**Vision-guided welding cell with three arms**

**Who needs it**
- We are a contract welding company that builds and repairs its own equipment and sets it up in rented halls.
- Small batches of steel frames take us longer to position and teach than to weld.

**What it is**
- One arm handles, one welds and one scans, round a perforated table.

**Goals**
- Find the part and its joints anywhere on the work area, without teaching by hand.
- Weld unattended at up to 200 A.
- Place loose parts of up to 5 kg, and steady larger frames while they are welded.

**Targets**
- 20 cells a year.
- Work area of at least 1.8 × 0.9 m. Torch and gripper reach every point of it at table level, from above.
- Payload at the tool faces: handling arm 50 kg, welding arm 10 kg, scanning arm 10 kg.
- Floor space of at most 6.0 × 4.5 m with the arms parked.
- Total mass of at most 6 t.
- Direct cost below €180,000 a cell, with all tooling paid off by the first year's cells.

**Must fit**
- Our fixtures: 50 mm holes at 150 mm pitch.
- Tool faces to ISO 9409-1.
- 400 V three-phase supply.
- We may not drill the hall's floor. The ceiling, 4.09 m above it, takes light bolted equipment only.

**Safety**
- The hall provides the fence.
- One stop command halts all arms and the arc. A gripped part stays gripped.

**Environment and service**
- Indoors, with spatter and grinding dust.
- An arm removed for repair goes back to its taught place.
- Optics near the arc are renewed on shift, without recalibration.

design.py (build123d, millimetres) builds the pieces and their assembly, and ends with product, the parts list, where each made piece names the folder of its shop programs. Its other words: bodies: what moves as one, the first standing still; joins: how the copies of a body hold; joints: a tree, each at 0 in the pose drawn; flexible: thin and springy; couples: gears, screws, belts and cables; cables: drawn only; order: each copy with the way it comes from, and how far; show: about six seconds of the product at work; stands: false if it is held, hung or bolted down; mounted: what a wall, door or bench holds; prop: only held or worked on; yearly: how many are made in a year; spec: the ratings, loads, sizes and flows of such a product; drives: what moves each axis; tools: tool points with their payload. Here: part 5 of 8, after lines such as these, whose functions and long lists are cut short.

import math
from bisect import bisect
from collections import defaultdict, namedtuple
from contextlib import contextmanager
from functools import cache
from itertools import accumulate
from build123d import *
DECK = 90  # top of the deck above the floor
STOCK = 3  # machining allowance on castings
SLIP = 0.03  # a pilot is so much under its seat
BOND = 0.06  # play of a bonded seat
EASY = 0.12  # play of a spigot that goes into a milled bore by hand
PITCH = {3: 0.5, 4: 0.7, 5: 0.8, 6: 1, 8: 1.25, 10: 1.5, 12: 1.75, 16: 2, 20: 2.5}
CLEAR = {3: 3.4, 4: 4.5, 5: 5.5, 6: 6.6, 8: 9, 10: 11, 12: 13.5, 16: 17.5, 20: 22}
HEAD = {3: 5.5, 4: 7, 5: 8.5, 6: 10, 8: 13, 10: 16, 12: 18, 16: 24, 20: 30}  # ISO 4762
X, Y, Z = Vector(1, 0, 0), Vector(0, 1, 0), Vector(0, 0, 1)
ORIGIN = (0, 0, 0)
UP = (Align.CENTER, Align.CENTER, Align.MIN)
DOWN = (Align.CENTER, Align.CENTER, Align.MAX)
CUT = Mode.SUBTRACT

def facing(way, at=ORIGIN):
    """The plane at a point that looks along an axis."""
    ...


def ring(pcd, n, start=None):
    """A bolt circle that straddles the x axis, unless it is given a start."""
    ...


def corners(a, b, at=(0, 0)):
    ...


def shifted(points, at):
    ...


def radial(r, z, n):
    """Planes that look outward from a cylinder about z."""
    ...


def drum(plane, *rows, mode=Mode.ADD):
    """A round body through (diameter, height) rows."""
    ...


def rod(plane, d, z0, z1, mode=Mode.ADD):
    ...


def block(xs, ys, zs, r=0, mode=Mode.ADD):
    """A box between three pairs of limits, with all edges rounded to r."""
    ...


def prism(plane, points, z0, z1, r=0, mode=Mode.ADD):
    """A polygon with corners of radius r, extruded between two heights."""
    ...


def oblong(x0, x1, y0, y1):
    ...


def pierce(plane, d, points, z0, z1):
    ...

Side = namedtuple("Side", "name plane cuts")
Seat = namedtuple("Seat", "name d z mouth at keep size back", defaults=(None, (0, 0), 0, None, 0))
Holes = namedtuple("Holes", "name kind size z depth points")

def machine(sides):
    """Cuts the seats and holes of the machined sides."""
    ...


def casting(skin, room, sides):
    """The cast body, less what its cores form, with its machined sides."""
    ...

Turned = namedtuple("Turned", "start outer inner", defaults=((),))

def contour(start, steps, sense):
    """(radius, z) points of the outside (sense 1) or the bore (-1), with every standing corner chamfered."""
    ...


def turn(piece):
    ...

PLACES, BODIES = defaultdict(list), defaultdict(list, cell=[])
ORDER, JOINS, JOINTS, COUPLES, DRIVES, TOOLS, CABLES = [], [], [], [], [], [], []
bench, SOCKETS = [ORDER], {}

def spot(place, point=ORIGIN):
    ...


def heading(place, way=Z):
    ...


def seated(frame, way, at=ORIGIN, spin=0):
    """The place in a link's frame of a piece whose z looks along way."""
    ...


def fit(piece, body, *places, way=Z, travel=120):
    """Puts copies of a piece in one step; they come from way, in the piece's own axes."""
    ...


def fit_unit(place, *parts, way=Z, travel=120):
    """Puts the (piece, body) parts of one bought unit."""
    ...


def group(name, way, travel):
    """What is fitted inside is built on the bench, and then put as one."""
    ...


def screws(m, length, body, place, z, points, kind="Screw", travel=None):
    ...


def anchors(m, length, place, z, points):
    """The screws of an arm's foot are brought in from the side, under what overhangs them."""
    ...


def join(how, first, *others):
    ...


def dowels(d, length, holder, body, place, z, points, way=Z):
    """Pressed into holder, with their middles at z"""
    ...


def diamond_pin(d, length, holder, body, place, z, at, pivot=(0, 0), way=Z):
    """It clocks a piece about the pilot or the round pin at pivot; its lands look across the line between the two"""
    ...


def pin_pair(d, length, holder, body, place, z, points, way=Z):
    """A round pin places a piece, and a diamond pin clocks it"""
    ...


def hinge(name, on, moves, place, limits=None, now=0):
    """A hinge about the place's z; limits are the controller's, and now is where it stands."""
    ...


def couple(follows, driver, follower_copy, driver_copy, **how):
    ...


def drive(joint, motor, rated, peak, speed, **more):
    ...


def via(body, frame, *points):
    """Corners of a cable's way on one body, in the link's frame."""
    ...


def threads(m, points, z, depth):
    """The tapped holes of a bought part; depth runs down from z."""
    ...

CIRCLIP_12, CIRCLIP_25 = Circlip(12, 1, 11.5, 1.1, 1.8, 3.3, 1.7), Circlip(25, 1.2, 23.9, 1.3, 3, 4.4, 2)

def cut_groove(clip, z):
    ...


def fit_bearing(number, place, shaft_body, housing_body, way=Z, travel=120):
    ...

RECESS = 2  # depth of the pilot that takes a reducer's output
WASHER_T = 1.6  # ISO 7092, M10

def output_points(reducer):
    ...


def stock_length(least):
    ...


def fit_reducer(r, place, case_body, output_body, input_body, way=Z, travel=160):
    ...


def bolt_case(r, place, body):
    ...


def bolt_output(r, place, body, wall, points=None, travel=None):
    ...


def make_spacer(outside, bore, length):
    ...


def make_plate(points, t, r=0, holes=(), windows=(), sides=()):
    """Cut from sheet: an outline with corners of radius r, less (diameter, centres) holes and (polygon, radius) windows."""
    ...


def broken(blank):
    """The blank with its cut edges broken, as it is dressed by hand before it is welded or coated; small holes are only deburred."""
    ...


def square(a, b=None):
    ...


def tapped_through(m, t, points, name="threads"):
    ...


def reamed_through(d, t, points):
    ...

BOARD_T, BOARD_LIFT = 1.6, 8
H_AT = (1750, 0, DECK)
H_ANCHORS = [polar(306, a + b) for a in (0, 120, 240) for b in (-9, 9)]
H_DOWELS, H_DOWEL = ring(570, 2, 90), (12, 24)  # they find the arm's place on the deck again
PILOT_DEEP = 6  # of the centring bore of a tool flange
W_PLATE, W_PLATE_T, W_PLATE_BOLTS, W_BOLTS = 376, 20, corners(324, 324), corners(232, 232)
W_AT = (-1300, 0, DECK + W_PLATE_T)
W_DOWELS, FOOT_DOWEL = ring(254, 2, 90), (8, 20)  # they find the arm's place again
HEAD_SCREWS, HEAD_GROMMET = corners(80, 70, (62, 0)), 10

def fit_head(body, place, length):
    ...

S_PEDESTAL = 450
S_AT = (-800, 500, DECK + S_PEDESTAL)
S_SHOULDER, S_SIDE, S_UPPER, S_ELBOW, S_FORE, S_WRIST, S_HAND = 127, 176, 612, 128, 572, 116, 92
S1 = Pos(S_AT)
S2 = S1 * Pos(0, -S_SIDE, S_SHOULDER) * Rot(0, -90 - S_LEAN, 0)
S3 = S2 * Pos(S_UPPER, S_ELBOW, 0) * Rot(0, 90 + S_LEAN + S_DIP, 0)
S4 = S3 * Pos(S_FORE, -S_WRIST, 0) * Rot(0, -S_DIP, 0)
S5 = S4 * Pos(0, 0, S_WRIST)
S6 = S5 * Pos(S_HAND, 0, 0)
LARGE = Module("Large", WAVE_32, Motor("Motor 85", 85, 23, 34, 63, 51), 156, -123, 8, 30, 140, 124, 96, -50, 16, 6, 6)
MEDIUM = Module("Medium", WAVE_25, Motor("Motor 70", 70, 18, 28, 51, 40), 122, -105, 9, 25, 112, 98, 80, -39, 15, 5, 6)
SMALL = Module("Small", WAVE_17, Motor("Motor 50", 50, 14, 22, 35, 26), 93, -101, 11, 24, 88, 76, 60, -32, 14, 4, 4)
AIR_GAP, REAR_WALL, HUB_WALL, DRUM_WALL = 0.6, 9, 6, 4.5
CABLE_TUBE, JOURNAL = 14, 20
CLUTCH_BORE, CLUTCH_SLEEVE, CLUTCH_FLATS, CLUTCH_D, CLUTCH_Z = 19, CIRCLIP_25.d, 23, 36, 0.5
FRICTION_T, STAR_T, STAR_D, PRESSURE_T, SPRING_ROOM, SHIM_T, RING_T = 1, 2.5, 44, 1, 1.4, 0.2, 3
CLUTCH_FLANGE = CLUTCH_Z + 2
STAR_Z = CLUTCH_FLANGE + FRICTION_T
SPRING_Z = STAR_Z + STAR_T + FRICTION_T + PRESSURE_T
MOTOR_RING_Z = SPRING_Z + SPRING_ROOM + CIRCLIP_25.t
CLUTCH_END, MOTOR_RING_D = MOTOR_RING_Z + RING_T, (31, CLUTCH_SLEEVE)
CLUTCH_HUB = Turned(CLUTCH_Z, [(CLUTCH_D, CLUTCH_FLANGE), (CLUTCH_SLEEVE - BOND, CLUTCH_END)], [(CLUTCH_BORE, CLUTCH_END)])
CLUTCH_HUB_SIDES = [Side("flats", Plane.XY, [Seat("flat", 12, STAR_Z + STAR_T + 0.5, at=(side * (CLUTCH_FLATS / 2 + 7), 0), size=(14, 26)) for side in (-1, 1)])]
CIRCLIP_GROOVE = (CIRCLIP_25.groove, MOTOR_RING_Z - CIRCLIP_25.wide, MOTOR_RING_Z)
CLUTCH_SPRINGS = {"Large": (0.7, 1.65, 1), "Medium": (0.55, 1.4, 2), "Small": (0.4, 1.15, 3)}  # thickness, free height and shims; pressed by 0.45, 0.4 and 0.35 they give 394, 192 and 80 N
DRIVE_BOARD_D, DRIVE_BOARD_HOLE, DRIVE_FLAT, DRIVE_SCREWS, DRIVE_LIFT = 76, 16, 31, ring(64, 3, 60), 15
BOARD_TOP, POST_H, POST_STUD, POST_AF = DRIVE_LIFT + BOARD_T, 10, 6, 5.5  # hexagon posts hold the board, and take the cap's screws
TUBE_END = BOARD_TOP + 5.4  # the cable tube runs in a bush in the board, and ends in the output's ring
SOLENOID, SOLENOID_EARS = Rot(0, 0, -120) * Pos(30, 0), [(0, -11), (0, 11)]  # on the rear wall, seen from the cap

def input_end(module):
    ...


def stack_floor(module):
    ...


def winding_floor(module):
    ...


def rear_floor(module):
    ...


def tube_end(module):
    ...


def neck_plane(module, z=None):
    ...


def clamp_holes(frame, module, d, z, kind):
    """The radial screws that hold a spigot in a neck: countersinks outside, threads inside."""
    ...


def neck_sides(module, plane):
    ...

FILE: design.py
def make_stator(motor):
    tall = (motor.length - motor.stack) / 2
    with BuildPart() as stator:
        Cylinder((motor.od - BOND) / 2, motor.stack, align=UP)
        with PolarLocations(motor.gap / 2, 18):
            Box(2.4, 1.2, motor.stack, align=UP, mode=CUT)  # slot mouths
        drum(Plane.XY, (motor.od - 7, -tall), (motor.od - 4, 1.5 - tall), (motor.od - 4, 0))  # end windings
        drum(Plane.XY, (motor.od - 4, motor.stack), (motor.od - 4, motor.stack + tall - 1.5), (motor.od - 7, motor.stack + tall))
        drum(Plane.XY, (motor.gap + 2.6, -tall), (motor.gap + 2.6, 0), (motor.gap, 0), (motor.gap, motor.stack), (motor.gap + 2.6, motor.stack), (motor.gap + 2.6, motor.length), mode=CUT)
    return stator.part


def make_rotor(motor):
    with BuildPart() as rotor:
        with BuildSketch(Plane.XY.offset(-2)):
            Circle(motor.gap / 2 - AIR_GAP)
            with PolarLocations(motor.gap / 2 - AIR_GAP, 20):
                Rectangle(3, 0.5, mode=CUT)  # between the magnets
            Circle(motor.bore / 2, mode=CUT)
        extrude(amount=motor.stack + 4)
    return rotor.part


def rotor_shaft(module):
    top, motor = input_end(module), module.motor
    return Turned(rear_floor(module) - CLUTCH_END, [(CLUTCH_BORE - BOND, rear_floor(module) - CLUTCH_Z), (JOURNAL, winding_floor(module)), (23, stack_floor(module) - 2),
                                            (motor.bore - BOND, top - 3), (motor.bore + 4, top), (module.reducer.bore - BOND, top + 14)], [(CABLE_TUBE + 1.5, top + 14)])


def hub(module):
    r = module.reducer
    return Turned(r.outz - RECESS, [(module.drum - 1, module.parting), (module.neck_bore - EASY, module.parting + module.spigot)],
                  [(r.outd, r.outz), (CABLE_TUBE + BOND, r.outz + HUB_WALL), (module.neck_bore - 16, module.parting + module.spigot)])


def output_holes(r):
    return Side("output screws", Plane.XY, [Holes("output screws", "drill", CLEAR[r.om], r.outz + HUB_WALL, HUB_WALL + 0.5, output_points(r))])


def hub_sides(module):
    return [output_holes(module.reducer), *clamp_holes(Plane.XY, module, module.neck_bore - EASY, module.parting + module.spigot / 2, "tap through")]


# Tool flange to ISO 9409-1-50-4-M6, on the hub of the last module
S_FLANGE_Z = S_HAND + SMALL.neck_z
S_TOOL_SCREWS, S_TOOL_PIN, S_TOOL_PILOT = ring(50, 4), 25, 31.5
S_FLANGE = Turned(SMALL.parting, [(SMALL.neck_od, 42), (SMALL.neck_od, 63, S_FLANGE_Z - 6), (63, S_FLANGE_Z)], [(SMALL.neck_bore, SMALL.parting + SMALL.spigot + 1), (S_TOOL_PILOT, S_FLANGE_Z)])
S_FLANGE_SIDES = [Side("face", Plane.XY, [Holes("tool screws", "tap", 6, S_FLANGE_Z, 10, S_TOOL_SCREWS), Holes("pin hole", "ream", 6, S_FLANGE_Z, 7, [(S_TOOL_PIN, 0)])]),
                  *clamp_holes(Plane.XY, SMALL, SMALL.neck_od, SMALL.parting + SMALL.spigot / 2, "sink")]


def cable_tube_length(module):
    return module.reducer.outz + HUB_WALL - tube_end(module)


STAR_SIDES = [Side("bore", Plane.XY, [Holes("bore", "ream", CLUTCH_SLEEVE, STAR_T, STAR_T + 0.5, [(0, 0)])])]

def make_brake_star():
    with BuildPart() as star:
        with BuildSketch():
            Circle(CLUTCH_D / 2)
            with PolarLocations(STAR_D / 2, 4):
                Rectangle(8, 6, align=(Align.MAX, Align.CENTER))
        extrude(amount=STAR_T)
        machine(STAR_SIDES)
    return star.part


def make_clutch_hub(sides=CLUTCH_HUB_SIDES):
    with BuildPart() as sleeve:
        turn(CLUTCH_HUB)
        cut_groove(CIRCLIP_25, CIRCLIP_GROOVE[1])
        machine(sides)
    return sleeve.part


def make_pressure_plate():
    with BuildPart() as plate:
        with BuildSketch(mode=Mode.PRIVATE) as bore:
            Circle(CLUTCH_SLEEVE / 2 + 0.1)
            Rectangle(CLUTCH_FLATS + 0.2, CLUTCH_D, mode=Mode.INTERSECT)
        with BuildSketch():
            Circle(CLUTCH_D / 2 + 0.5)
            add(bore.sketch, mode=CUT)
        extrude(amount=PRESSURE_T)
    return plate.part


def make_clutch_spring(t, free, shims):
    """Drawn at its free height, from the shims into the plate that it presses."""
    top, inner, outer = SPRING_ROOM - shims * SHIM_T, CLUTCH_SLEEVE / 2 + 0.2, CLUTCH_D / 2
    with BuildPart() as spring:
        with BuildSketch(Plane.XZ):
            Polygon((inner, top), (inner, top - t), (outer, top - free), (outer, top - free + t), align=None)
        revolve(axis=Axis.Z)
    return spring.part


def make_tube_bush():
    """Its flange lies under the board."""
    with BuildPart() as bush:
        drum(Plane.XY, (20, -1), (20, 0), (DRIVE_BOARD_HOLE - BOND, 0), (DRIVE_BOARD_HOLE - BOND, 2))
        Hole((CABLE_TUBE + 2 * SLIP) / 2)
    return bush.part


def make_post(high):
    undercut = 1.5 * PITCH[3]
    with BuildPart() as post:
        Cylinder(0.59 * POST_AF, high, align=UP)
        chamfer(post.edges().filter_by(GeomType.CIRCLE), 0.08 * POST_AF)
        with BuildSketch():
            RegularPolygon(POST_AF / 2, 6, major_radius=False, rotation=30)
        extrude(amount=high, mode=Mode.INTERSECT)
        rod(Plane.XY, 3, high - POST_STUD, high, CUT)
        rod(Plane.XY, 3 - 1.3 * PITCH[3], -undercut, 0)
        rod(Plane.XY, 3, -POST_STUD, -undercut)
        chamfer(post.edges().group_by(Axis.Z)[0], 0.6 * PITCH[3])
    return post.part


def post_threads(high):
    return [{"male": True, "d": 3, "pitch": PITCH[3], "from": [0, 0, -1.5 * PITCH[3]], "to": [0, 0, -POST_STUD]}, *threads(3, [(0, 0)], high, POST_STUD)]


def make_joint_seal(module):
    """Shuts the slot between the housing's lip and the hub, whose face runs on it."""
    return make_spacer(module.drum - 2, module.reducer.od + 2, 1)


def make_brake_solenoid():
    """Its sprung pin drops between the star's spokes when the power is off; drawn pulled in."""
    with BuildPart() as solenoid:
        block((-6, 6), (-7, 7), (0, 11), 1)
        block((-3.5, 3.5), (-14.5, 14.5), (0, 2))
        pierce(Plane.XY, CLEAR[3], SOLENOID_EARS, 0, 2)
        rod(facing(X, (0, 0, STAR_Z + STAR_T / 2)), 4, -7, 0)
    return solenoid.part


def make_drive_board():
    with BuildPart() as board:
        with BuildSketch():
            Circle(DRIVE_BOARD_D / 2)
            Circle(DRIVE_BOARD_HOLE / 2, mode=CUT)
            with Locations((DRIVE_FLAT, 0)):
                Rectangle(DRIVE_BOARD_D, DRIVE_BOARD_D, align=(Align.MIN, Align.CENTER), mode=CUT)  # the cables pass this flat
            with Locations(*DRIVE_SCREWS):
                Circle(1.6, mode=CUT)
        extrude(amount=BOARD_T)
    return board.part


def make_drum_cap(module, post, seat):
    """z = 0 is its rim; three bosses reach down to the board's posts, or to the elbow's wall."""
    with BuildPart() as cap:
        Cylinder(module.drum / 2 - 0.5, module.cap, align=UP)
        fillet(cap.edges().sort_by(Axis.Z)[-1], module.cap - 2)
        drum(Plane.XY, (module.drum - 7, 0), (module.drum - 7, 2), (module.drum - 2 * module.cap - 1, module.cap - 2.2), mode=CUT)
        add([Solid.make_cylinder(3.5, post + module.cap - 1.5, Plane((x, y, -post))) for x, y in DRIVE_SCREWS])
        add([Solid.make_cylinder(4.6, module.cap - 1.5, Plane((x, y, 0))) for x, y in DRIVE_SCREWS])
        pierce(Plane.XY, CLEAR[3], DRIVE_SCREWS, -post, module.cap)
        pierce(Plane.XY, HEAD[3] + 1, DRIVE_SCREWS, seat, module.cap)
    return cap.part


CAP_GAP, CAP_SEAT, CAP_SCREW = 0.3, 3, {"Large": 20, "Medium": 16, "Small": 14}


def cap_post(module):
    return rear_floor(module) - module.end + CAP_GAP - BOARD_TOP - POST_H


def cap_seat(module):
    """The screws go 5 into the posts."""
    return CAP_SCREW[module.name] - 5 - cap_post(module)


# The elbow is a module's housing without the drive; z = 0 is its seat on the hub
ELBOW_NECK = MEDIUM.parting - MEDIUM.neck_z - S_ELBOW
ELBOW_END = ELBOW_NECK - 59


@cache
def elbow_skin():
    with BuildPart() as skin:
        rod(Plane.XY, MEDIUM.drum, ELBOW_END - STOCK, -MEDIUM.spigot - 2)
        drum(Plane.XY, (MEDIUM.drum, -MEDIUM.spigot - 2), (MEDIUM.drum, STOCK))
        rod(neck_plane(MEDIUM, ELBOW_NECK), MEDIUM.neck_od, 0, MEDIUM.neck + STOCK)
    return skin.part


@cache
def elbow_room():
    bore = MEDIUM.neck_bore - 2 * STOCK
    with BuildPart() as room:
        drum(Plane.XY, (50, ELBOW_END - 30), (50, ELBOW_END + 9), (MEDIUM.drum - 11, ELBOW_END + 9), (MEDIUM.drum - 11, -28), (bore, -19), (bore, 30))
        rod(neck_plane(MEDIUM, ELBOW_NECK), bore - 6, 0, MEDIUM.neck - 20)
        rod(neck_plane(MEDIUM, ELBOW_NECK), bore, MEDIUM.neck - 20, MEDIUM.neck + 30)
    return room.part


ELBOW_SIDES = [
    Side("hub end", Plane.XY, [Seat("face", MEDIUM.drum + 12, 0, keep=74), Seat("bore", MEDIUM.neck_bore, -MEDIUM.spigot - 1, 0)]),
    *clamp_holes(Plane.XY, MEDIUM._replace(neck_od=MEDIUM.drum), MEDIUM.drum, -MEDIUM.spigot / 2, "sink"),
    Side("cap end", facing(-Z), [Seat("face", MEDIUM.drum + 12, -ELBOW_END, keep=30), Holes("cap screws", "tap", 3, -ELBOW_END, 6.5, DRIVE_SCREWS)]),
    *neck_sides(MEDIUM, neck_plane(MEDIUM, ELBOW_NECK)),
]


def make_scanning_elbow():
    with BuildPart() as elbow:
        casting(elbow_skin(), elbow_room(), ELBOW_SIDES)
    return elbow.part


# Tubes, with a collar bonded into each end; z = 0 of a collar is the neck's face
UPPER_TUBE, FORE_TUBE, TUBE_LAP = 110, 90, 25
# Both ends are bored true, to LAP_WALL, and leave LAP_PLAY for the adhesive; a dowel on the far side clocks each collar, which keeps axes 2, 3 and 4 parallel
TUBE_WALL, LAP_WALL, LAP_PLAY, LAP_DOWEL = 2.5, 2, 0.12, (4, 8)
COLLARS = {  # module, tube, flange diameter, flange thickness, length to the tube
    "Shoulder collar": (LARGE, UPPER_TUBE, 150, 10, 28), "Upper collar": (MEDIUM, UPPER_TUBE, 112, 4, 4),
    "Elbow collar": (MEDIUM, FORE_TUBE, 118, 7, 18), "Wrist collar": (SMALL, FORE_TUBE, 90, 4, 4),
}


def collar(name):
    module, tube, flange, thick, length = COLLARS[name]
    lap = tube - 2 * LAP_WALL - LAP_PLAY
    bores = (module.neck_bore - 16, min(module.neck_bore - 16, tube - 16))
    return Turned(-module.spigot, [(module.neck_bore - EASY, 0), (flange, thick), *([(flange - 14, tube, length)] if length > thick else []), (lap, length + TUBE_LAP)],
                  [(bores[0], 2), (bores[1], length + TUBE_LAP)])


def lap_dowel_side(way, r, z, depth):
    return Side("dowel", facing(way, way * r + Z * z), [Holes("dowel", "ream", LAP_DOWEL[0], 0, depth, [(0, 0)])])


def collar_sides(name):
    module, tube, _, _, length = COLLARS[name]
    dowel = lap_dowel_side(-Y, (tube - LAP_PLAY) / 2 - LAP_WALL, length + TUBE_LAP / 2, 15)
    return [*clamp_holes(Plane.XY, module, module.neck_bore - EASY, -module.spigot / 2, "tap through"), dowel]


def arm_tube(outside, length):
    lap = outside - 2 * LAP_WALL
    return Turned(0, [(outside, length)], [(lap, TUBE_LAP + 1), (outside - 2 * TUBE_WALL, length - TUBE_LAP - 1), (lap, length)])


def arm_tube_sides(outside, length):
    return [lap_dowel_side(X, outside / 2, z, TUBE_WALL + 1) for z in (TUBE_LAP / 2, length - TUBE_LAP / 2)]


def make_arm_tube(outside, length):
    with BuildPart() as tube:
        with BuildSketch(Plane.XZ):
            Polygon((outside / 2, length), (outside / 2, 0), *contour(0, arm_tube(outside, length).inner, -1), align=None)
        revolve(axis=Axis.Z)
        machine(arm_tube_sides(outside, length))
    return tube.part


def tube_length(span, *ends):
    return span - sum(COLLARS[end][0].neck + COLLARS[end][4] for end in ends)


UPPER_LENGTH, FORE_LENGTH = tube_length(S_UPPER, "Shoulder collar", "Upper collar"), tube_length(S_FORE, "Elbow collar", "Wrist collar")

# Foot, with four M8 and two locating pins on one circle
S_FOOT_H, S_FOOT_T, S_FOOT_PCD = S_SHOULDER + LARGE.neck_z - LARGE.parting, 10, 170
S_FOOT_SCREWS, S_DOWELS = ring(S_FOOT_PCD, 4), ring(S_FOOT_PCD, 2, 0)
S_FOOT = Turned(0, [(190, S_FOOT_T), (LARGE.neck_od, S_FOOT_H)], [(120, S_FOOT_H - LARGE.spigot - 1), (LARGE.neck_bore, S_FOOT_H)])
S_FOOT_SIDES = [Side("flange", Plane.XY, [Holes("screws", "drill", CLEAR[8], S_FOOT_T, S_FOOT_T + 0.5, S_FOOT_SCREWS)]), reamed_through(FOOT_DOWEL[0], S_FOOT_T, ring(S_FOOT_PCD, 2, 90)),
                *clamp_holes(Plane.XY, LARGE, LARGE.neck_od, S_FOOT_H - LARGE.spigot / 2, "sink")]

# Pedestal
S_COLUMN, S_SOLE, S_SOLE_T, S_TOP, S_TOP_T, S_SOLE_SCREWS = 150, 300, 15, 250, 20, corners(250, 250)
S_COLUMN_H = S_PEDESTAL - S_SOLE_T - S_TOP_T
S_TOP_SIDES = [tapped_through(8, S_TOP_T, S_FOOT_SCREWS), reamed_through(FOOT_DOWEL[0], S_TOP_T, S_DOWELS)]
S_SOCKET_Z = 260
S_SOCKET_SCREWS = corners(24, 24)
S_COLUMN_SIDES = [Side("socket", facing(-X, (0, 0, S_SOCKET_Z)), [Holes("socket", "drill", 20.5, S_COLUMN / 2, 7, [(0, 0)]), Holes("socket screws", "tap through", 3, S_COLUMN / 2, 6.5, S_SOCKET_SCREWS)])]
S_GUSSET = [(0, 0), (62, 0), (62, 10), (10, 160), (0, 160)]


def make_round_socket():
    """Keyed M23 hybrid flange socket for 48 V, the field bus and Ethernet."""
    with BuildPart() as shell:
        prism(Plane.XY, square(32), 0, 3, 3)
        drum(Plane.XY, (20, -10), (20, 0), (23, 0), (23, 22))
        rod(Plane.XY, 17, 8, 22, CUT)
        pierce(Plane.XY, CLEAR[3], S_SOCKET_SCREWS, 0, 3)
    return shell.part


# Bracket of the stereo head: the leg on the flange rises to a shelf
S_SHELF_Z, S_SHELF, S_SHELF_T, S_LEG_GROMMET = 36, 115, 5, 22
S_SHELF_SIDES = [tapped_through(4, S_SHELF_T, shifted(HEAD_SCREWS, (0, 0)))]


S_LEG_HOLE = 25
S_CENTRING_RING = Turned(1 - PILOT_DEEP, [(S_TOOL_PILOT - SLIP, 0), (S_LEG_HOLE + 0.05, S_SHELF_T)], [(S_LEG_GROMMET, S_SHELF_T)])  # pressed up to its collar
S_LEG_SIDES = [reamed_through(S_LEG_HOLE, S_SHELF_T, [(0, 0)]), reamed_through(6, S_SHELF_T, [(0, -S_TOOL_PIN)])]


def make_head_leg():
    return make_plate([(-32, -34), (32, -34), (45, S_SHELF_Z - S_SHELF_T), (-45, S_SHELF_Z - S_SHELF_T)], S_SHELF_T, 0, [(CLEAR[6], S_TOOL_SCREWS)], sides=S_LEG_SIDES)


def make_head_shelf():
    return make_plate(oblong(0, S_SHELF, -45, 45), S_SHELF_T, sides=S_SHELF_SIDES)


# ---------------------------------------------------------------- putting the scanning arm together
def clamp_screws(body, place, module, d, z):
    length = stock_length((d - module.neck_bore) / 2 + module.m + 1)
    for plane in radial(d / 2 - 0.4, z, module.n):
        screws(module.m, length, body, place * plane.location, 0, [(0, 0)], "Sunk screw", length + 12)


def rear_wall(axis):
    """The place that looks from a module's rear wall to its cap."""
    _, place, module = SOCKETS[axis]
    return place * Pos(0, 0, rear_floor(module)) * Rot(180, 0, 0)


def close_module(axis):
    """When the cables have been drawn through the arm and plugged in."""
    body, _, module = SOCKETS[axis]
    fit(f"{module.name} cap", body, cap := rear_wall(axis) * Pos(0, 0, rear_floor(module) - module.end + CAP_GAP), travel=30)
    screws(3, CAP_SCREW[module.name], body, cap, cap_seat(module), DRIVE_SCREWS, travel=40)


def fit_module(name, module, place, output, body, driven):
    """A joint module, built on the bench. place: of its housing, on body; output: of its hub, on driven."""
    r, motor, size, rotor, clutch = module.reducer, module.motor, module.name, f"{name} rotor", f"{name} clutch"
    SOCKETS[name] = body, place, module
    back = rear_wall(name)
    with group(f"module {name}", heading(place, -X), 40):
        housing = fit(f"{size} housing", body, place)
        race = fit_bearing("6804", place * Pos(0, 0, winding_floor(module) - 7), rotor, body)
        stator = fit(f"{motor.name} stator", body, place * Pos(0, 0, stack_floor(module)))
        with group(f"rotor {name}", heading(place), 140):
            gear = fit_reducer(r, place, body, driven, rotor)
            PLACES[f"{r.name} output"][-1] = output
            shaft = fit(f"{size} rotor shaft", rotor, place, way=-Z, travel=30)
            magnets = fit(f"{motor.name} rotor", rotor, place * Pos(0, 0, stack_floor(module)), way=-Z, travel=80)
        bolt_case(r, place, body)
        seal = fit(f"{size} joint seal", body, place * Pos(0, 0, r.outz - RECESS - 1), travel=20)
        with group(f"hub {name}", heading(place), 150):
            flange = fit(f"{size} hub", driven, output)
            tube = fit(f"{size} cable tube", driven, output * Pos(0, 0, tube_end(module)), way=-Z, travel=20)
        bolt_output(r, output, driven, HUB_WALL)
        with group(f"clutch {name}", heading(back), 50):
            sleeve = fit("Clutch hub", rotor, back)
            fit("Friction washer", rotor, back * Pos(0, 0, CLUTCH_FLANGE), travel=15)
            star = fit("Brake star", clutch, back * Pos(0, 0, STAR_Z), travel=15)
            washer = fit("Friction washer", rotor, back * Pos(0, 0, STAR_Z + STAR_T), travel=15)
            fit("Pressure plate", rotor, back * Pos(0, 0, SPRING_Z - PRESSURE_T), travel=15)
            fit(f"{size} clutch spring", rotor, back * Pos(0, 0, SPRING_Z), travel=15)
            for k in range(CLUTCH_SPRINGS[size][2], 0, -1):
                fit("Shim", rotor, back * Pos(0, 0, SPRING_Z + SPRING_ROOM - k * SHIM_T), travel=15)
            fit("Circlip 25", rotor, back * Pos(0, 0, SPRING_Z + SPRING_ROOM), travel=15)
            join("glue", sleeve, fit("Motor encoder ring", rotor, back * Pos(0, 0, MOTOR_RING_Z), travel=15))
        fit("Brake solenoid", body, back * SOLENOID, travel=50)
        screws(3, 6, body, back * SOLENOID, 2, SOLENOID_EARS, travel=50)
        fit(f"Post M3x{DRIVE_LIFT}", body, *(back * Pos(x, y) for x, y in DRIVE_SCREWS), travel=50)
        with group(f"board {name}", heading(back), 50):
            join("glue", fit("Drive board", body, back * Pos(0, 0, DRIVE_LIFT)), fit("Tube bush", body, back * Pos(0, 0, DRIVE_LIFT), way=-Z, travel=10))
        fit(f"Post M3x{POST_H}", body, *(back * Pos(x, y, BOARD_TOP) for x, y in DRIVE_SCREWS), travel=50)
        output_ring = fit("Output encoder ring", driven, back * Pos(0, 0, TUBE_END - RING_T), travel=50)
    join("glue", housing, stator, seal)
    join("press", housing, race[1])
    join("press", shaft, race[0])
    join("glue", shaft, gear[2], magnets, sleeve)
    join("glue", tube, flange, output_ring)
    hinge(rotor, body, rotor, place)
    hinge(clutch, rotor, clutch, place)
    JOINTS[-1]["holds_by"] = [washer, star]
    couple(rotor, name, gear[2], gear[1], ratio=-100, unit=True)
    drive(name, (stator, magnets), *{"Large": (137, 333, 120), "Medium": (67, 157, 180), "Small": (24, 56, 180)}[size])


def fit_tube(piece, body, frame, span, near, far):
    first, last = (seated(frame, way, (x, 0, 0)) for way, x in ((X, COLLARS[near][0].neck), (-X, span - COLLARS[far][0].neck)))
    with group(piece, heading(first), 40):
        tube = fit(piece, body, first * Pos(0, 0, COLLARS[near][4]))
        for name, place in ((near, first * Rot(0, 0, 90)), (far, last * Rot(0, 0, 90))):
            _, outside, _, _, length = COLLARS[name]
            join("glue", tube, end := fit(name, body, place, way=-Z, travel=40))
            dowels(*LAP_DOWEL, end, body, seated(place, -Y), (outside - LAP_DOWEL[1]) / 2, [(0, length + TUBE_LAP / 2)])


def module_place(frame, module, centre, output, neck):
    """centre: where the neck's axis meets the drum's."""
    return frame * Plane(Vector(centre) - output * module.neck_z, x_dir=neck, z_dir=output).location


def assemble_scanning_arm():
    deck = "cell"
    floor = S1 * Pos(0, 0, -S_PEDESTAL)
    with group("pedestal", [0, 0, 1], 40):
        sole = fit("Pedestal sole", deck, floor)
        column = fit("Pedestal column", deck, floor * Pos(0, 0, S_SOLE_T), travel=20)
        gussets = [fit("Pedestal gusset", deck, floor * Rot(0, 0, a) * Pos(S_COLUMN / 2, 5, S_SOLE_T) * Rot(90, 0, 0), way=X, travel=20) for a in (0, 90, 180, 270)]
        join("weld", column, sole, *gussets, top := fit("Pedestal top", deck, S1 * Pos(0, 0, -S_TOP_T), travel=20))
        join("weld", sole, *gussets)
    screws(12, 45, deck, floor, S_SOLE_T, S_SOLE_SCREWS)
    fit("Round socket", deck, place := seated(floor, -X, (-S_COLUMN / 2, 0, S_SOLE_T + S_SOCKET_Z)), travel=20)
    screws(3, 8, deck, place, 3, S_SOCKET_SCREWS)
    pin_pair(*FOOT_DOWEL, top, deck, S1, 0, S_DOWELS)
    with group("scanning arm", [0, 0, 1], 40):
        build_scanning_arm()
    anchors(8, 25, S1, S_FOOT_T, S_FOOT_SCREWS)


def build_scanning_arm():
    """From the upper tube outward, so that a straight driver reaches the screws round every neck."""
    deck = "cell"

    def neck(body, place, module, z=None):
        clamp_screws(body, place * neck_plane(module, z).location, module, module.neck_od, module.neck - module.spigot / 2)

    one = module_place(S1, LARGE, (0, 0, S_SHOULDER), -Z, -Y)
    two, three = module_place(S2, LARGE, ORIGIN, Y, X), module_place(S2, MEDIUM, (S_UPPER, 0, 0), Y, -X)
    four, five, six = module_place(S3, SMALL, (S_FORE, 0, 0), -Y, -X), module_place(S4, SMALL, ORIGIN, Z, Y), module_place(S5, SMALL, ORIGIN, X, -Z)
    elbow = S3 * Plane((0, ELBOW_NECK, 0), x_dir=X, z_dir=-Y).location
    fit_tube("Upper tube", "S upper arm", S2, S_UPPER, "Shoulder collar", "Upper collar")
    fit_module("S2", LARGE, two, module_place(S1, LARGE, (0, -S_SIDE, S_SHOULDER), Y, X), "S upper arm", "S shoulder")
    neck("S upper arm", two, LARGE)
    fit_module("S3", MEDIUM, three, module_place(S3, MEDIUM, (0, -S_ELBOW, 0), Y, X), "S upper arm", "S forearm")
    neck("S upper arm", three, MEDIUM)
    fit_module("S1", LARGE, one, one, "S shoulder", deck)
    neck("S shoulder", one, LARGE)
    fit("Scanning foot", deck, S1 * Rot(0, 0, 90), way=-Z, travel=40)
    clamp_screws(deck, S1 * Rot(0, 0, 90), LARGE, LARGE.neck_od, S_FOOT_H - LARGE.spigot / 2)
    with group("scanning forearm", heading(elbow, -Z), 30):
        fit("Scanning elbow", "S forearm", elbow, way=-Z, travel=30)
        fit("Scanning elbow cap", "S forearm", cap := elbow * Pos(0, 0, ELBOW_END) * Rot(180, 0, 0), travel=20)
        screws(3, 8, "S forearm", cap, CAP_SEAT, DRIVE_SCREWS)
        fit_tube("Fore tube", "S forearm", S3, S_FORE, "Elbow collar", "Wrist collar")
        neck("S forearm", elbow, MEDIUM, ELBOW_NECK)
        fit_module("S4", SMALL, four, module_place(S4, SMALL, (0, S_WRIST, 0), -Y, X), "S forearm", "S wrist 1")
        neck("S forearm", four, SMALL)
    clamp_screws("S forearm", elbow, MEDIUM, MEDIUM.drum, -MEDIUM.spigot / 2)
    with group("scanning wrist", heading(five, -X), 40):
        fit_module("S5", SMALL, five, five, "S wrist 1", "S wrist 2")
        fit_module("S6", SMALL, six, six, "S wrist 2", "S flange")
        neck("S wrist 2", six, SMALL)
        flange = fit("Scanning flange", "S flange", six, travel=30)
        clamp_screws("S flange", six, SMALL, SMALL.neck_od, SMALL.parting + SMALL.spigot / 2)
    neck("S wrist 1", five, SMALL)
    diamond_pin(6, 12, flange, "S flange", seated(S6, X), S_SHELF_T - 6, (0, -S_TOOL_PIN))
    with group("head bracket", heading(S6, X), 20):
        leg = fit("Head leg", "S flange", seated(S6, X))
        join("weld", leg, fit("Head shelf", "S flange", S6 * Pos(0, 0, S_SHELF_Z - S_SHELF_T), travel=20))
        join("press", leg, fit("Centring ring", "S flange", seated(S6, X), way=-Z, travel=14))
        fit("Leg grommet", "S flange", seated(S6, X, (S_CENTRING_RING.start, 0, 0)), travel=14)
    screws(6, 12, "S flange", seated(S6, X), S_SHELF_T, S_TOOL_SCREWS)
    fit_head("S flange", S6 * Pos(0, 0, S_SHELF_Z), 20)
    links = (deck, "S shoulder", "S upper arm", "S forearm", "S wrist 1", "S wrist 2", "S flange")
    for k, place in enumerate((one, two, three, four, five, six)):
        close_module(f"S{k + 1}")
        hinge(f"S{k + 1}", links[k], links[k + 1], place, (-360, 360))
    TOOLS.append({"on": flange, "at": spot(S6), "payload_kg": 10})


# ================================================================ deck
TILE, TOP_T, SOLE_T = (2600, 1300), 12, 8  # six tiles to a skin
JOIST, JOIST_L, JOIST_X = DECK - TOP_T - SOLE_T, 3700, (-2500, -2170, -1040, -500, 0, 500, 1040, 2170, 2500)
PAD_T = 20
BEARER = JOIST - PAD_T
PADS = {  # middle, side, thread, its holes, and the bearers under it
    "Handling pad": (H_AT[:2], 700, 20, [(-x, -y) for x, y in H_ANCHORS], "Bearer"),
    "Welding pad": (W_AT[:2], 400, 16, W_PLATE_BOLTS, "Bearer"),
    "Scanning pad": (S_AT[:2], 300, 12, S_SOLE_SCREWS, "Short bearer"),
}
PLUG_WELDS = [(x - TILE[0] / 2, y) for x in JOIST_X if x > 0 for y in (-450, -150, 150, 450)]  # through a sole, into the joists
RETURN_HOLE, RETURN_HOLES = 30, [(-1850, -580), (-150, -600)]  # the return lead runs under the deck's top, from the supply to the table
LINK_HOLES = [(-1575, -1508), (600, 1640)]  # so does the lead between the two cabinets, under which it comes up
TILES = {(-1, 0): "Left deck tile", (1, 0): "Right deck tile", (-1, -1): "Front deck tile", (1, -1): "Deck tile", (-1, 1): "Deck tile", (1, 1): "Rear deck tile"}


def pad_sides(name):
    return [tapped_through(PADS[name][2], PAD_T, PADS[name][3])]


def make_pad(name):
    return make_plate(square(PADS[name][1]), PAD_T, 5, sides=pad_sides(name))


def bay(name):
    """The joists on each side of a pad."""
    k = bisect(JOIST_X, PADS[name][0][0])
    return JOIST_X[k - 1:k + 1]


def bearer_length(name):
    return bay(name)[1] - bay(name)[0] - JOIST


def make_deck_sole():
    return make_plate(square(*TILE), SOLE_T, holes=[(20, PLUG_WELDS)])


def on_tile(cell, points):
    """Those of the deck's points that lie on a tile, from its middle."""
    return [(x, y) for x, y in shifted(points, (-cell[0] * TILE[0] / 2, -cell[1] * TILE[1])) if abs(x) < TILE[0] / 2 and abs(y) < TILE[1] / 2]


def tile_sides(cell):
    return [reamed_through(H_DOWEL[0], TOP_T, points) for points in [on_tile(cell, shifted(H_DOWELS, H_AT))] if points]


def deck_tile_blank(cell=(1, -1)):
    """With the holes of the arms' bolts and of the leads."""
    holes = [(CLEAR[m] + 1, shifted(points, at)) for at, _, m, points, _ in PADS.values()] + [(RETURN_HOLE, RETURN_HOLES + LINK_HOLES)]
    return make_plate(square(*TILE), TOP_T, holes=[(d, own) for d, points in holes if (own := on_tile(cell, points))], sides=tile_sides(cell))


def make_deck_tile(cell=(1, -1)):
    return broken(deck_tile_blank(cell))


def assemble_deck():
    """It is welded face down in the hall, so that the torch reaches every seam, and then turned over; the open bays between its joists take the forks and slings."""
    spots = [(i * TILE[0] / 2, j * TILE[1]) for i, j in TILES]
    with group("deck", [0, 0, 1], 20):
        tiles = [fit(name, "cell", Pos(x, y, DECK - TOP_T), way=-Z, travel=20) for name, (x, y) in zip(TILES.values(), spots)]
        SOCKETS["deck"] = dict(zip(TILES, tiles))
        joists = {x: fit("Joist", "cell", Pos(x, JOIST_L / 2, SOLE_T + JOIST / 2) * Rot(90, 0, 0), way=-Y, travel=20) for x in JOIST_X}
        for name, ((x, y), side, *_, bearer) in PADS.items():
            pad = fit(name, "cell", Pos(x, y, DECK - TOP_T - PAD_T), way=-Z, travel=80)
            join("weld", tiles[x > 0], pad)
            for k in (-1, 0, 1):
                place = seated(Pos(), X, (bay(name)[0] + JOIST / 2, y + k * (side - BEARER) / 2, SOLE_T + BEARER / 2))
                join("weld", fit(bearer, "cell", place, way=-Y, travel=80), pad, *(joists[at] for at in bay(name)))
        soles = [fit("Deck sole", "cell", Pos(x, y) * Rot(0, 0, 180 * (x < 0)), way=-Z, travel=20) for x, y in spots]
    for plate, (x, _) in zip(tiles + soles, 2 * spots):
        join("weld", plate, *(joist for at, joist in joists.items() if at * x >= 0))
    fit("Deck grommet", "cell", *(Pos(x, y, DECK - TOP_T) for x, y in RETURN_HOLES + LINK_HOLES), travel=20)


def stand(name):
    """It stands on the deck's tile under it."""
    x, y = spot(PLACES[name.rpartition("-")[0]][int(name.rpartition("-")[2]) - 1])[:2]
    join("rests", name, SOCKETS["deck"][1 if x > 0 else -1, round(y / TILE[1])])


# ================================================================ welding table; its top is left bare
TABLE, TABLE_H, TABLE_SIDE, TABLE_T, TABLE_LEG = (1000, 2000), 450, 290, 15, 50
GRID, GRID_D, GRID_EDGE = 150, 50, 100
TABLE_Z, RIB_Y, RIB_H = DECK + TABLE_H, (-675, -225, 225, 675), 150  # ribs


def grid(length):
    return [GRID_EDGE - length / 2 + GRID * k for k in range(int((length - GRID_EDGE) // GRID) + (length > 1500))]


def table_top_blank():
    return make_plate(square(*TABLE), TABLE_T, holes=[(GRID_D, [(x, y) for x in grid(TABLE[0]) for y in grid(TABLE[1])])])


def make_table_top():
    return broken(table_top_blank())


def make_table_side(k):
    """An end (0) or a long side (1), with the legs' faces; y = 0 is the deck. The ends overlap the sides."""
    half, low = TABLE[k] / 2 - k * TABLE_T, TABLE_H - TABLE_SIDE
    foot = TABLE[k] / 2 - TABLE_LEG
    edge = [(-half, 0), (-foot, 0), (-foot, low), (foot, low), (foot, 0), (half, 0), (half, TABLE_H - TABLE_T), (-half, TABLE_H - TABLE_T)]
    holes = [(x + dx, TABLE_H - down) for dx, down in ((0, 55), (GRID / 2, 150), (0, 245)) for x in grid(TABLE[k]) if x + dx < half - 45]
    return make_plate(edge, TABLE_T, holes=[(GRID_D, holes)])


def make_table_leg():
    with BuildPart() as leg:
        Box(TABLE_LEG - TABLE_T, TABLE_LEG - TABLE_T, TABLE_H - TABLE_T, align=UP)
    return leg.part


RIB_T, RETURN_SCREW = 10, (RETURN_HOLES[1][0], -120)
RIB_SIDES = [tapped_through(10, RIB_T, [RETURN_SCREW])]
RETURN_PLACE = Plane((RETURN_SCREW[0], RIB_Y[0] + RIB_T / 2, TABLE_Z - TABLE_T + RETURN_SCREW[1]), x_dir=-Z, z_dir=Y).location
JUMPER_PLACE = Plane((RETURN_SCREW[0], RIB_Y[2] + RIB_T / 2, TABLE_Z - TABLE_T + RETURN_SCREW[1]), x_dir=-X, z_dir=Y).location  # of the lead to the work clamp
Lug = namedtuple("Lug", "hole wide thick tube bore barrel reach")
RETURN_LUG, EARTH_LUG = Lug(10.5, 18.5, 2.6, 12.4, 9.8, 18, 36.75), Lug(6.4, 10, 1.7, 5.5, 3.8, 8, 18)


def make_table_rib():
    return make_plate(oblong(TABLE_T - TABLE[0] / 2, TABLE[0] / 2 - TABLE_T, -RIB_H, 0), RIB_T, holes=[(70, [(x, -RIB_H / 2) for x in (-300, 0, 300)])], sides=RIB_SIDES)


def make_lug(lug):
    """A crimped cable lug; the cable leaves along +x."""
    with BuildPart() as palm:
        with BuildSketch():
            Circle(lug.wide / 2)
            with Locations((lug.wide / 4, 0)):
                Rectangle(lug.wide / 2 + 0.2, lug.wide)
            Circle(lug.hole / 2, mode=CUT)
        extrude(amount=lug.thick)
        for x, wide, high, r in ((lug.wide / 2, lug.wide, lug.thick, 0.2 * lug.thick), (lug.reach - lug.barrel, lug.tube, lug.tube, lug.tube / 2 - 0.02)):
            with BuildSketch(Plane.YZ.offset(x)):
                with Locations((0, high / 2)):
                    RectangleRounded(wide, high, r)
        loft()
        for d, mode in ((lug.tube, Mode.ADD), (lug.bore, CUT)):
            rod(facing(X, (0, 0, lug.tube / 2)), d, lug.reach - lug.barrel, lug.reach, mode)
    return palm.part


def lug_end(body, place, lug, run):
    """The last run of a cable, to its lug."""
    return via(body, place, *((lug.reach + x, 0, lug.tube / 2) for x in (run, 0)))


# ---------------------------------------------------------------- the workpiece, a welded jack frame, and its stops
WORK_AT = (-68, 195)  # the foot of its arch plate
WORK = Pos(*WORK_AT, TABLE_Z)
WORK_SPLAY, WORK_HALF, WORK_T, WORK_PIN = 7, 180, 10, (690, 204)
WORK_SIDE = [(0, 0), (0, 190), (-200, 205), (-660, 245), (-715, 228), (-725, 190), (-700, 160), (-560, 70), (-500, 0), (-440, 0), (-380, 70), (-250, 40), (-160, 0)]
WORK_WINDOW = [(-590, 140), (-460, 110), (-460, 195), (-560, 180)]
WORK_RIB = [(0, 0), (125, 0), (125, 150), (40, 270), (0, 270)]
WORK_HOOK = [(40, -28), (40, 28), (-40, 30), (-70, 10), (-70, -45), (-52, -45), (-52, -8), (-28, -8), (-28, -45), (0, -45)]
ARCH_T = 25


def work_half(back):
    return WORK_HALF - back * math.tan(math.radians(WORK_SPLAY))


def work_cheek(side):
    """The place of a side plate, which is splayed."""
    return Pos(side * WORK_HALF, 0) * Rot(0, 0, -side * WORK_SPLAY) * Rot(90, 90, 0)


def make_workpiece():
    """Tacked together, as it comes to the cell."""
    plates = [
        Pos(0, ARCH_T - 1) * Rot(90, 0, 0) * make_plate([(-222, 0), (222, 0), (222, 275), (205, 292), (-205, 292), (-222, 275)], ARCH_T, windows=[(oblong(-140, 140, 95, 235), 65)]),
        Pos(0, 0, 85) * make_plate([(-WORK_HALF - 2, 0), (-work_half(420) - 2, -420), (work_half(420) + 2, -420), (WORK_HALF + 2, 0)], 6, windows=[(oblong(-60, 60, -380, -220), 30)]),
        *(work_cheek(side) * Pos(0, 0, 0 if side > 0 else -WORK_T) * make_plate(WORK_SIDE, WORK_T, holes=[(24, [(-470, 45)]), (30, [(-230, 130)])], windows=[(WORK_WINDOW, 8)]) for side in (-1, 1)),
        *(Pos(x - WORK_T / 2, ARCH_T - 2) * Rot(90, 90, 0) * make_plate(WORK_RIB, WORK_T, windows=[(oblong(35, 90, 50, 140), 15)]) for x in (-200, 160, 205)),
    ]
    with BuildPart() as frame:
        add(plates)
        rod(facing(X, (0, -WORK_PIN[0], WORK_PIN[1])), 45.2, -130, 130, CUT)
    return frame.part


def make_work_pivot():
    """The cross tube at the frame's nose, with a hook on each end."""
    hooks = [work_cheek(side) * Pos(-WORK_PIN[0], WORK_PIN[1], WORK_T if side > 0 else -WORK_T - 25) * make_plate(WORK_HOOK, 25, 3) for side in (-1, 1)]
    with BuildPart() as pivot:
        rod(facing(X, (0, -WORK_PIN[0], WORK_PIN[1])), 45, -118, 118)
        add(hooks)
    return pivot.part


def work_flank(side, y):
    """x of a side plate's outer face, on the table."""
    return WORK_AT[0] + side * (work_half(WORK_AT[1] - y) + WORK_T / math.cos(math.radians(WORK_SPLAY)))


# A screw on the first stop presses the frame against the second, and its splayed sides wedge it against the tall one. Each stop stands on two fitted bolts, one pitch of the table apart,
# which take the screw's 6.3 kN and its moment in shear (11 kN at the most); the second stop's upright is welded so far forward on its base that it meets the work
STOP_T, STOP_FOOT, STOP_BASE_T, STOP_PIN, STOP_RIM = 15, (210, 55), 12, (135, 107), 36
STOP_PINS = [STOP_PIN, (STOP_PIN[0], STOP_PIN[1] + GRID)]
STOPS = (("Stop", (350, 150), 0, 0), ("Stop", (-400, 0), 180, work_flank(-1, STOP_PIN[1]) + 400 - STOP_PIN[0]), ("Tall stop", (200, 450), 0, 0))  # the table's first hole, spin, the upright's offset
CLAMP_BLOCK, CLAMP_AXIS, THRUST_SCREW = (70, 88, 25), (37, 63), (16, 150, 12)
CLAMP_SIDES = [tapped_through(THRUST_SCREW[0], CLAMP_BLOCK[2], [CLAMP_AXIS])]
WORK_CLAMP, WORK_CLAMP_AT, JUMPER_HOLE = (50, 30), (-167, ARCH_T - 1, 50), (-250, 300)  # on the back of the arch plate


def make_clamp_block():
    return make_plate(oblong(0, CLAMP_BLOCK[0], 0, CLAMP_BLOCK[1]), CLAMP_BLOCK[2], sides=CLAMP_SIDES)


def make_work_clamp():
    """Its switched magnet draws a copper pad onto the work."""
    d, high = WORK_CLAMP
    with BuildPart() as clamp:
        drum(Plane.XY, (d, 0), (d, high - 10), (22, high - 8), (22, high))
    return clamp.part


def make_stop(high):
    (long, wide), holes = STOP_FOOT, [(STOP_FOOT[1] / 2, z) for z in range(90, high - 20, 45)]
    return make_plate([(0, 0), (long, 0), (long, wide), (wide, wide), (wide, high), (0, high)], STOP_T, holes=[(22, holes)], windows=[(oblong(70, long - 22, 20, 38), 8)])


def make_stop_base():
    """A foot with a tongue for the two bolts"""
    ((x, near), (_, far)), long, behind = STOP_PINS, STOP_FOOT[0], STOP_T + CLAMP_BLOCK[0] + 5
    tongue = [(STOP_RIM, near), (STOP_RIM, far + STOP_RIM / 2), (STOP_RIM / 2, far + STOP_RIM)]
    edge = [(0, STOP_T), (long, STOP_T), (long, behind), *((x + dx, y) for dx, y in tongue), *((x - dx, y) for dx, y in tongue[::-1]), (0, behind)]
    return make_plate(edge, STOP_BASE_T, holes=[(GRID_D, STOP_PINS)])


# The bolt finds the table's hole; a screw through it draws a nut up under the top, which goes in through the same hole
BOLT_HEAD, TABLE_NUT_T = 6, 12
TABLE_BOLT = Turned(2 - STOP_BASE_T - TABLE_T, [(GRID_D - 0.4, 0), (68, BOLT_HEAD)])
TABLE_BOLT_SIDES = [Side("head", Plane.XY, [Holes("screw", "sink", 12, BOLT_HEAD - 0.2, BOLT_HEAD - TABLE_BOLT.start, [(0, 0)])])]
TABLE_NUT_SIDES = [tapped_through(12, TABLE_NUT_T, [(0, 0)])]


def make_table_nut():
    return make_plate(square(80, 40), TABLE_NUT_T, 5, sides=TABLE_NUT_SIDES)


def stop_place(hole, spin):
    return Pos(*hole, TABLE_Z) * Rot(0, 0, spin) * Pos(-STOP_PIN[0], -STOP_PIN[1])

CLAMP_PLACE = seated(stop_place(*STOPS[0][1:3]), X, (0, STOP_T, STOP_BASE_T))


def fit_stops():
    for k, (name, hole, spin, offset) in enumerate(STOPS):
        place = stop_place(hole, spin)
        with group(f"stop {k + 1}", [0, 0, 1], 20):
            base, upright = fit("Stop base", "cell", place), fit(name, "cell", place * Pos(-offset, STOP_T) * Rot(90, 0, 0), travel=20)
            join("weld", base, upright)
            if k == 0:
                join("weld", fit("Clamp block", "cell", CLAMP_PLACE, way=Y, travel=20), base, upright)
        for at in STOP_PINS:
            fit("Table bolt", "cell", pin := place * Pos(*at, STOP_BASE_T), travel=50)
            fit("Table nut", "cell", pin * Pos(0, 0, -STOP_BASE_T - TABLE_T - TABLE_NUT_T), way=-Z, travel=20)
            screws(12, 45, "cell", pin, BOLT_HEAD - 0.2, [(0, 0)], "Sunk screw")


def assemble_table():
    with group("table", [0, 0, 1], 20):
        top = fit("Table top", "cell", Pos(0, 0, TABLE_Z - TABLE_T))
        ribs = [fit("Table rib", "cell", Pos(0, y + RIB_T / 2, TABLE_Z - TABLE_T) * Rot(90, 0, 0), way=-Y, travel=20) for y in RIB_Y]
        for place in (RETURN_PLACE, JUMPER_PLACE):
            fit("Return lug", "cell", place, travel=20)
            fit("Washer", "cell", place * Pos(0, 0, RETURN_LUG.thick), travel=20)
            screws(10, 16, "cell", place, RETURN_LUG.thick + WASHER_T, [(0, 0)])
        plates = [fit(name, "cell", Pos(0, 0, DECK) * Rot(0, 0, a) * Pos(0, TABLE_T - TABLE[1 - k] / 2) * Rot(90, 0, 0), travel=20)
                  for name, k, angles in (("Table side", 1, (90, 270)), ("Table end", 0, (0, 180))) for a in angles]
        legs = [fit("Table leg", "cell", Pos(x, y, DECK), way=-Z, travel=20) for x, y in corners(*(size - TABLE_LEG - TABLE_T for size in TABLE))]
        fit_stops()
    join("weld", top, *ribs, *plates)
    for leg, end in zip(legs, (2, 3, 2, 3)):
        join("weld", leg, plates[end])
        stand(leg)
    work = fit_unit(WORK, ("Workpiece", "cell"), ("Work pivot", "cell"), travel=20)[0]
    join("rests", work, top)
    (x, y, _), (_, length, point) = spot(CLAMP_PLACE, CLAMP_AXIS), THRUST_SCREW
    fit("Thrust screw", "cell", CLAMP_PLACE * Pos(*CLAMP_AXIS, work_flank(1, y + point / 2) - x + length), travel=length)
    join("magnet", fit("Work clamp", "cell", seated(WORK, Y, WORK_CLAMP_AT), travel=20), work)


# ================================================================ cabinets; the controllers inside them are left out
# The door faces local +x. plinth: under the floor; door: its lower and upper edge; hand: the sign of y at its hinges; rim: its depth; swing: how far it opens
Cabinet = namedtuple("Cabinet", "name place depth width height plinth door hand rim swing")
LOW = Cabinet("Low", Pos(-1575, -1508, DECK) * Rot(0, 0, 180), 430, 545, 936, 50, (200, 895), 1, 22, 130)
TALL = Cabinet("Tall", Pos(503, 1640, DECK) * Rot(0, 0, 180), 550, 600, 1570, 100, (100, 1564), -1, 50, 185)
SHEET, SHEET_R, ROOF_T, DOOR_GAP, SKID = 2, 2, 5, 1, 50
VENTS = [(x + 15.5 * k, 130) for x in (-170, -4) for k in range(8)]
VENT = (6, 70)
FILTER, FILTER_X, GASKET = (310, 100, 6), (VENTS[0][0] + VENTS[-1][0]) / 2, 10  # a mat behind every row of slots, and a foam strip under each door's rim
ROOF_HOLE, ROOF_HOLE_AT = 14, (105 - TALL.depth / 2, TALL.width / 2 - 100)
SCREEN_AT, SCREEN, SCREEN_BODY, SCREEN_SCREWS = (68, 1196), 150, 120, corners(136, 136)
EYES = corners(LOW.depth - 50, LOW.width - 50)


FRAME, FLOOR_T, FLOOR_HOLE = 35, 3, 60  # width of the frame round a door's opening
STUD, STUD_FOOT = 14, 2  # earth stud
LOCK_D, LOCK_FLAT, LOCK_L, LOCK_CAM, LOCK_LAP = 19, 16, 25, 40, 8  # cam lock
# A rectangle cut out of a sheet, or what a circle of diameter d leaves of it
Cutout = namedtuple("Cutout", "x z wide high d", defaults=(0,))


def cutout_face(cut):
    with BuildSketch() as shape:
        with Locations((cut.x, cut.z)):
            Rectangle(cut.wide, cut.high)
            if cut.d:
                Circle(cut.d / 2, mode=Mode.INTERSECT)
    return shape.sketch.face()


def make_fold(base, legs, length, leg_cuts=(), base_cuts=()):
    """A sheet bent to a U: the base's outside lies on x = 0, the legs point along +x, and it runs from z = 0 to length. leg_cuts lie in the leg at +y."""
    cutters = [Solid.extrude(plane * cutout_face(cut), way) for cuts, plane, way in ((leg_cuts, Plane.XZ, Y * base), (base_cuts, Plane.YZ, X * SHEET)) for cut in cuts]
    with BuildPart() as sheet:
        with BuildSketch():
            for inset, mode in ((0, Mode.ADD), (SHEET, CUT)):
                with Locations((inset, 0)):
                    RectangleRounded(2 * legs, base - 2 * inset, SHEET + SHEET_R - inset, align=(Align.MIN, Align.CENTER), mode=mode)
            with Locations((legs, 0)):
                Rectangle(2 * legs, base, align=(Align.MIN, Align.CENTER), mode=CUT)
        extrude(amount=length)
        if cutters:
            add(cutters, mode=CUT)
    return sheet.part


def wrap_sizes(c):
    """Back and sides: the low one has slots in a side, the tall one cut-outs for the touch panel and its screws."""
    at = SCREEN_AT[0], SCREEN_AT[1] - c.plinth
    slots = [Cutout(x + c.depth / 2, z - c.plinth, *VENT) for x, z in VENTS]
    screen = [Cutout(*at, SCREEN_BODY + 1, SCREEN_BODY + 1), *(Cutout(y, z, CLEAR[3], CLEAR[3]) for y, z in shifted(SCREEN_SCREWS, at))]
    return c.width, c.depth, c.height - c.plinth - ROOF_T, *((slots, []) if c is LOW else ([], screen))


def lock_y(c):
    return c.width / 2 - FRAME - LOCK_CAM + LOCK_LAP


def door_height(c):
    return c.door[1] - c.door[0] - 2 * DOOR_GAP


def door_vents(c):
    """Cooling air leaves through slots at the top of each door, and enters the tall one at its foot"""
    return (door_height(c) - 100,) if c is LOW else (160, door_height(c) - 100)


def door_button(c):
    """An emergency stop on each door"""
    return BUTTON_CUT._replace(x=0, z=min(door_height(c) - 200, 1100))


def door_sizes(c):
    slots = [Cutout(x, z, *VENT) for z in door_vents(c) for x, _ in VENTS]
    return c.width, c.rim - DOOR_GAP, door_height(c), [], [Cutout(c.hand * lock_y(c), door_height(c) / 2, 2 * LOCK_D, LOCK_FLAT + 0.2, LOCK_D + 0.2), door_button(c), *slots]


def make_door_end(c):
    """Shuts the door's pan above and below."""
    return make_plate(oblong(SHEET, c.rim - DOOR_GAP, SHEET - c.width / 2, c.width / 2 - SHEET), SHEET, SHEET_R + 0.5)


def make_gasket(c):
    """Drawn free; the shut door squeezes it by a third."""
    return make_plate(square(c.width, door_height(c)), 1.5 * DOOR_GAP, windows=[(square(c.width - 2 * GASKET, door_height(c) - 2 * GASKET), 0)])


def make_roof(c):
    holes = (CLEAR[10], EYES) if c is LOW else (ROOF_HOLE, [ROOF_HOLE_AT])
    return make_plate(oblong(-c.depth / 2, c.depth / 2 + c.rim, -c.width / 2, c.width / 2), ROOF_T, SHEET + SHEET_R, [holes])


def make_blanking_plug(hole, deep):
    with BuildPart() as plug:
        drum(Plane.XY, (hole + 0.5, -deep), (hole + 0.5, 0), (hole + 3, 0), (hole + 2, 1))
    return plug.part


def make_cabinet_floor(c):
    return make_plate(oblong(SHEET - c.depth / 2, c.depth / 2 - 3, SHEET - c.width / 2, c.width / 2 - SHEET), FLOOR_T, SHEET_R + 1, [(FLOOR_HOLE, [(0, 0)])])


def make_door_frame(c):
    low, high = c.door[0] - c.plinth + FRAME - 5, c.door[1] - c.plinth - FRAME
    return make_plate(oblong(SHEET - c.width / 2, c.width / 2 - SHEET, 0, c.height - c.plinth - ROOF_T), 3, windows=[(oblong(FRAME - c.width / 2, c.width / 2 - FRAME, low, high), 10)])


def make_lock_barrel():
    """The door's face lies on z = 0."""
    with BuildPart() as barrel:
        Cylinder(LOCK_D / 2, LOCK_L, align=DOWN)
        Box(LOCK_D, LOCK_FLAT, 2 * LOCK_L, mode=Mode.INTERSECT)
        drum(Plane.XY, (23, 0), (23, 1.5), (21, 2.5))
        Hole(6.55)
    return barrel.part


def make_lock_plug():
    """With its cam, which points along +x when it is locked."""
    with BuildPart() as plug:
        prism(Plane.XY, oblong(-8, LOCK_CAM, -8, 8), -LOCK_L - 2.2, -LOCK_L - 0.2, 3)
        chamfer(plug.edges().group_by(Axis.Z)[-1], 1)  # draws the door onto its gasket
        rod(Plane.XY, 13, -LOCK_L - 0.2, 2.5)
        with BuildSketch(Plane.XY.offset(-LOCK_L - 2.2)):  # the cam's screw
            RegularPolygon(4, 6, major_radius=False)
        extrude(amount=-3.5)
        block((-1.15, 1.15), (-3.9, 3.9), (-14, 3), mode=CUT)  # keyway
    return plug.part


def make_keeper():
    """Stands on the frame of the deep door, and takes the cam in its notch"""
    near = TALL.rim - LOCK_L
    return make_plate([(0, 0), (near - 6, 0), (near - 6, 11), (near, 11), (near, 0), (near + 8, 0), (near + 8, 20), (0, 20)], 6)


def make_earth_stud():
    """M6, on a foot that stays bare for the lug."""
    with BuildPart() as stud:
        drum(Plane.XY, (24, 0), (24, STUD_FOOT), (6, STUD_FOOT), (6, STUD - 0.6), (4.8, STUD))
    return stud.part


def earth_studs(c):
    """On the floor and on the door, near the hinges"""
    y = c.hand * (c.width / 2 - 60)
    return c.place * Pos(c.depth / 2 - 120, y, c.plinth + FLOOR_T), c.place * Plane((c.depth / 2 + c.rim - SHEET, y, c.door[0] + 120), x_dir=-Z, z_dir=-X).location


def fit_earth(sheet, body, place):
    join("weld", fit("Earth stud", body, place, travel=20), sheet)
    fit("Earth lug", body, place * Pos(0, 0, STUD_FOOT), travel=20)
    fit("Nut M6", body, place * Pos(0, 0, STUD_FOOT + EARTH_LUG.thick), travel=20)


def skid_length(c):
    return c.depth + c.rim


def make_skid(c):
    with BuildPart() as skid:
        with BuildSketch():
            RectangleRounded(c.plinth, SKID, 4.5)
            RectangleRounded(c.plinth - 6, SKID - 6, 1.5, mode=CUT)
        extrude(amount=skid_length(c))
    return skid.part
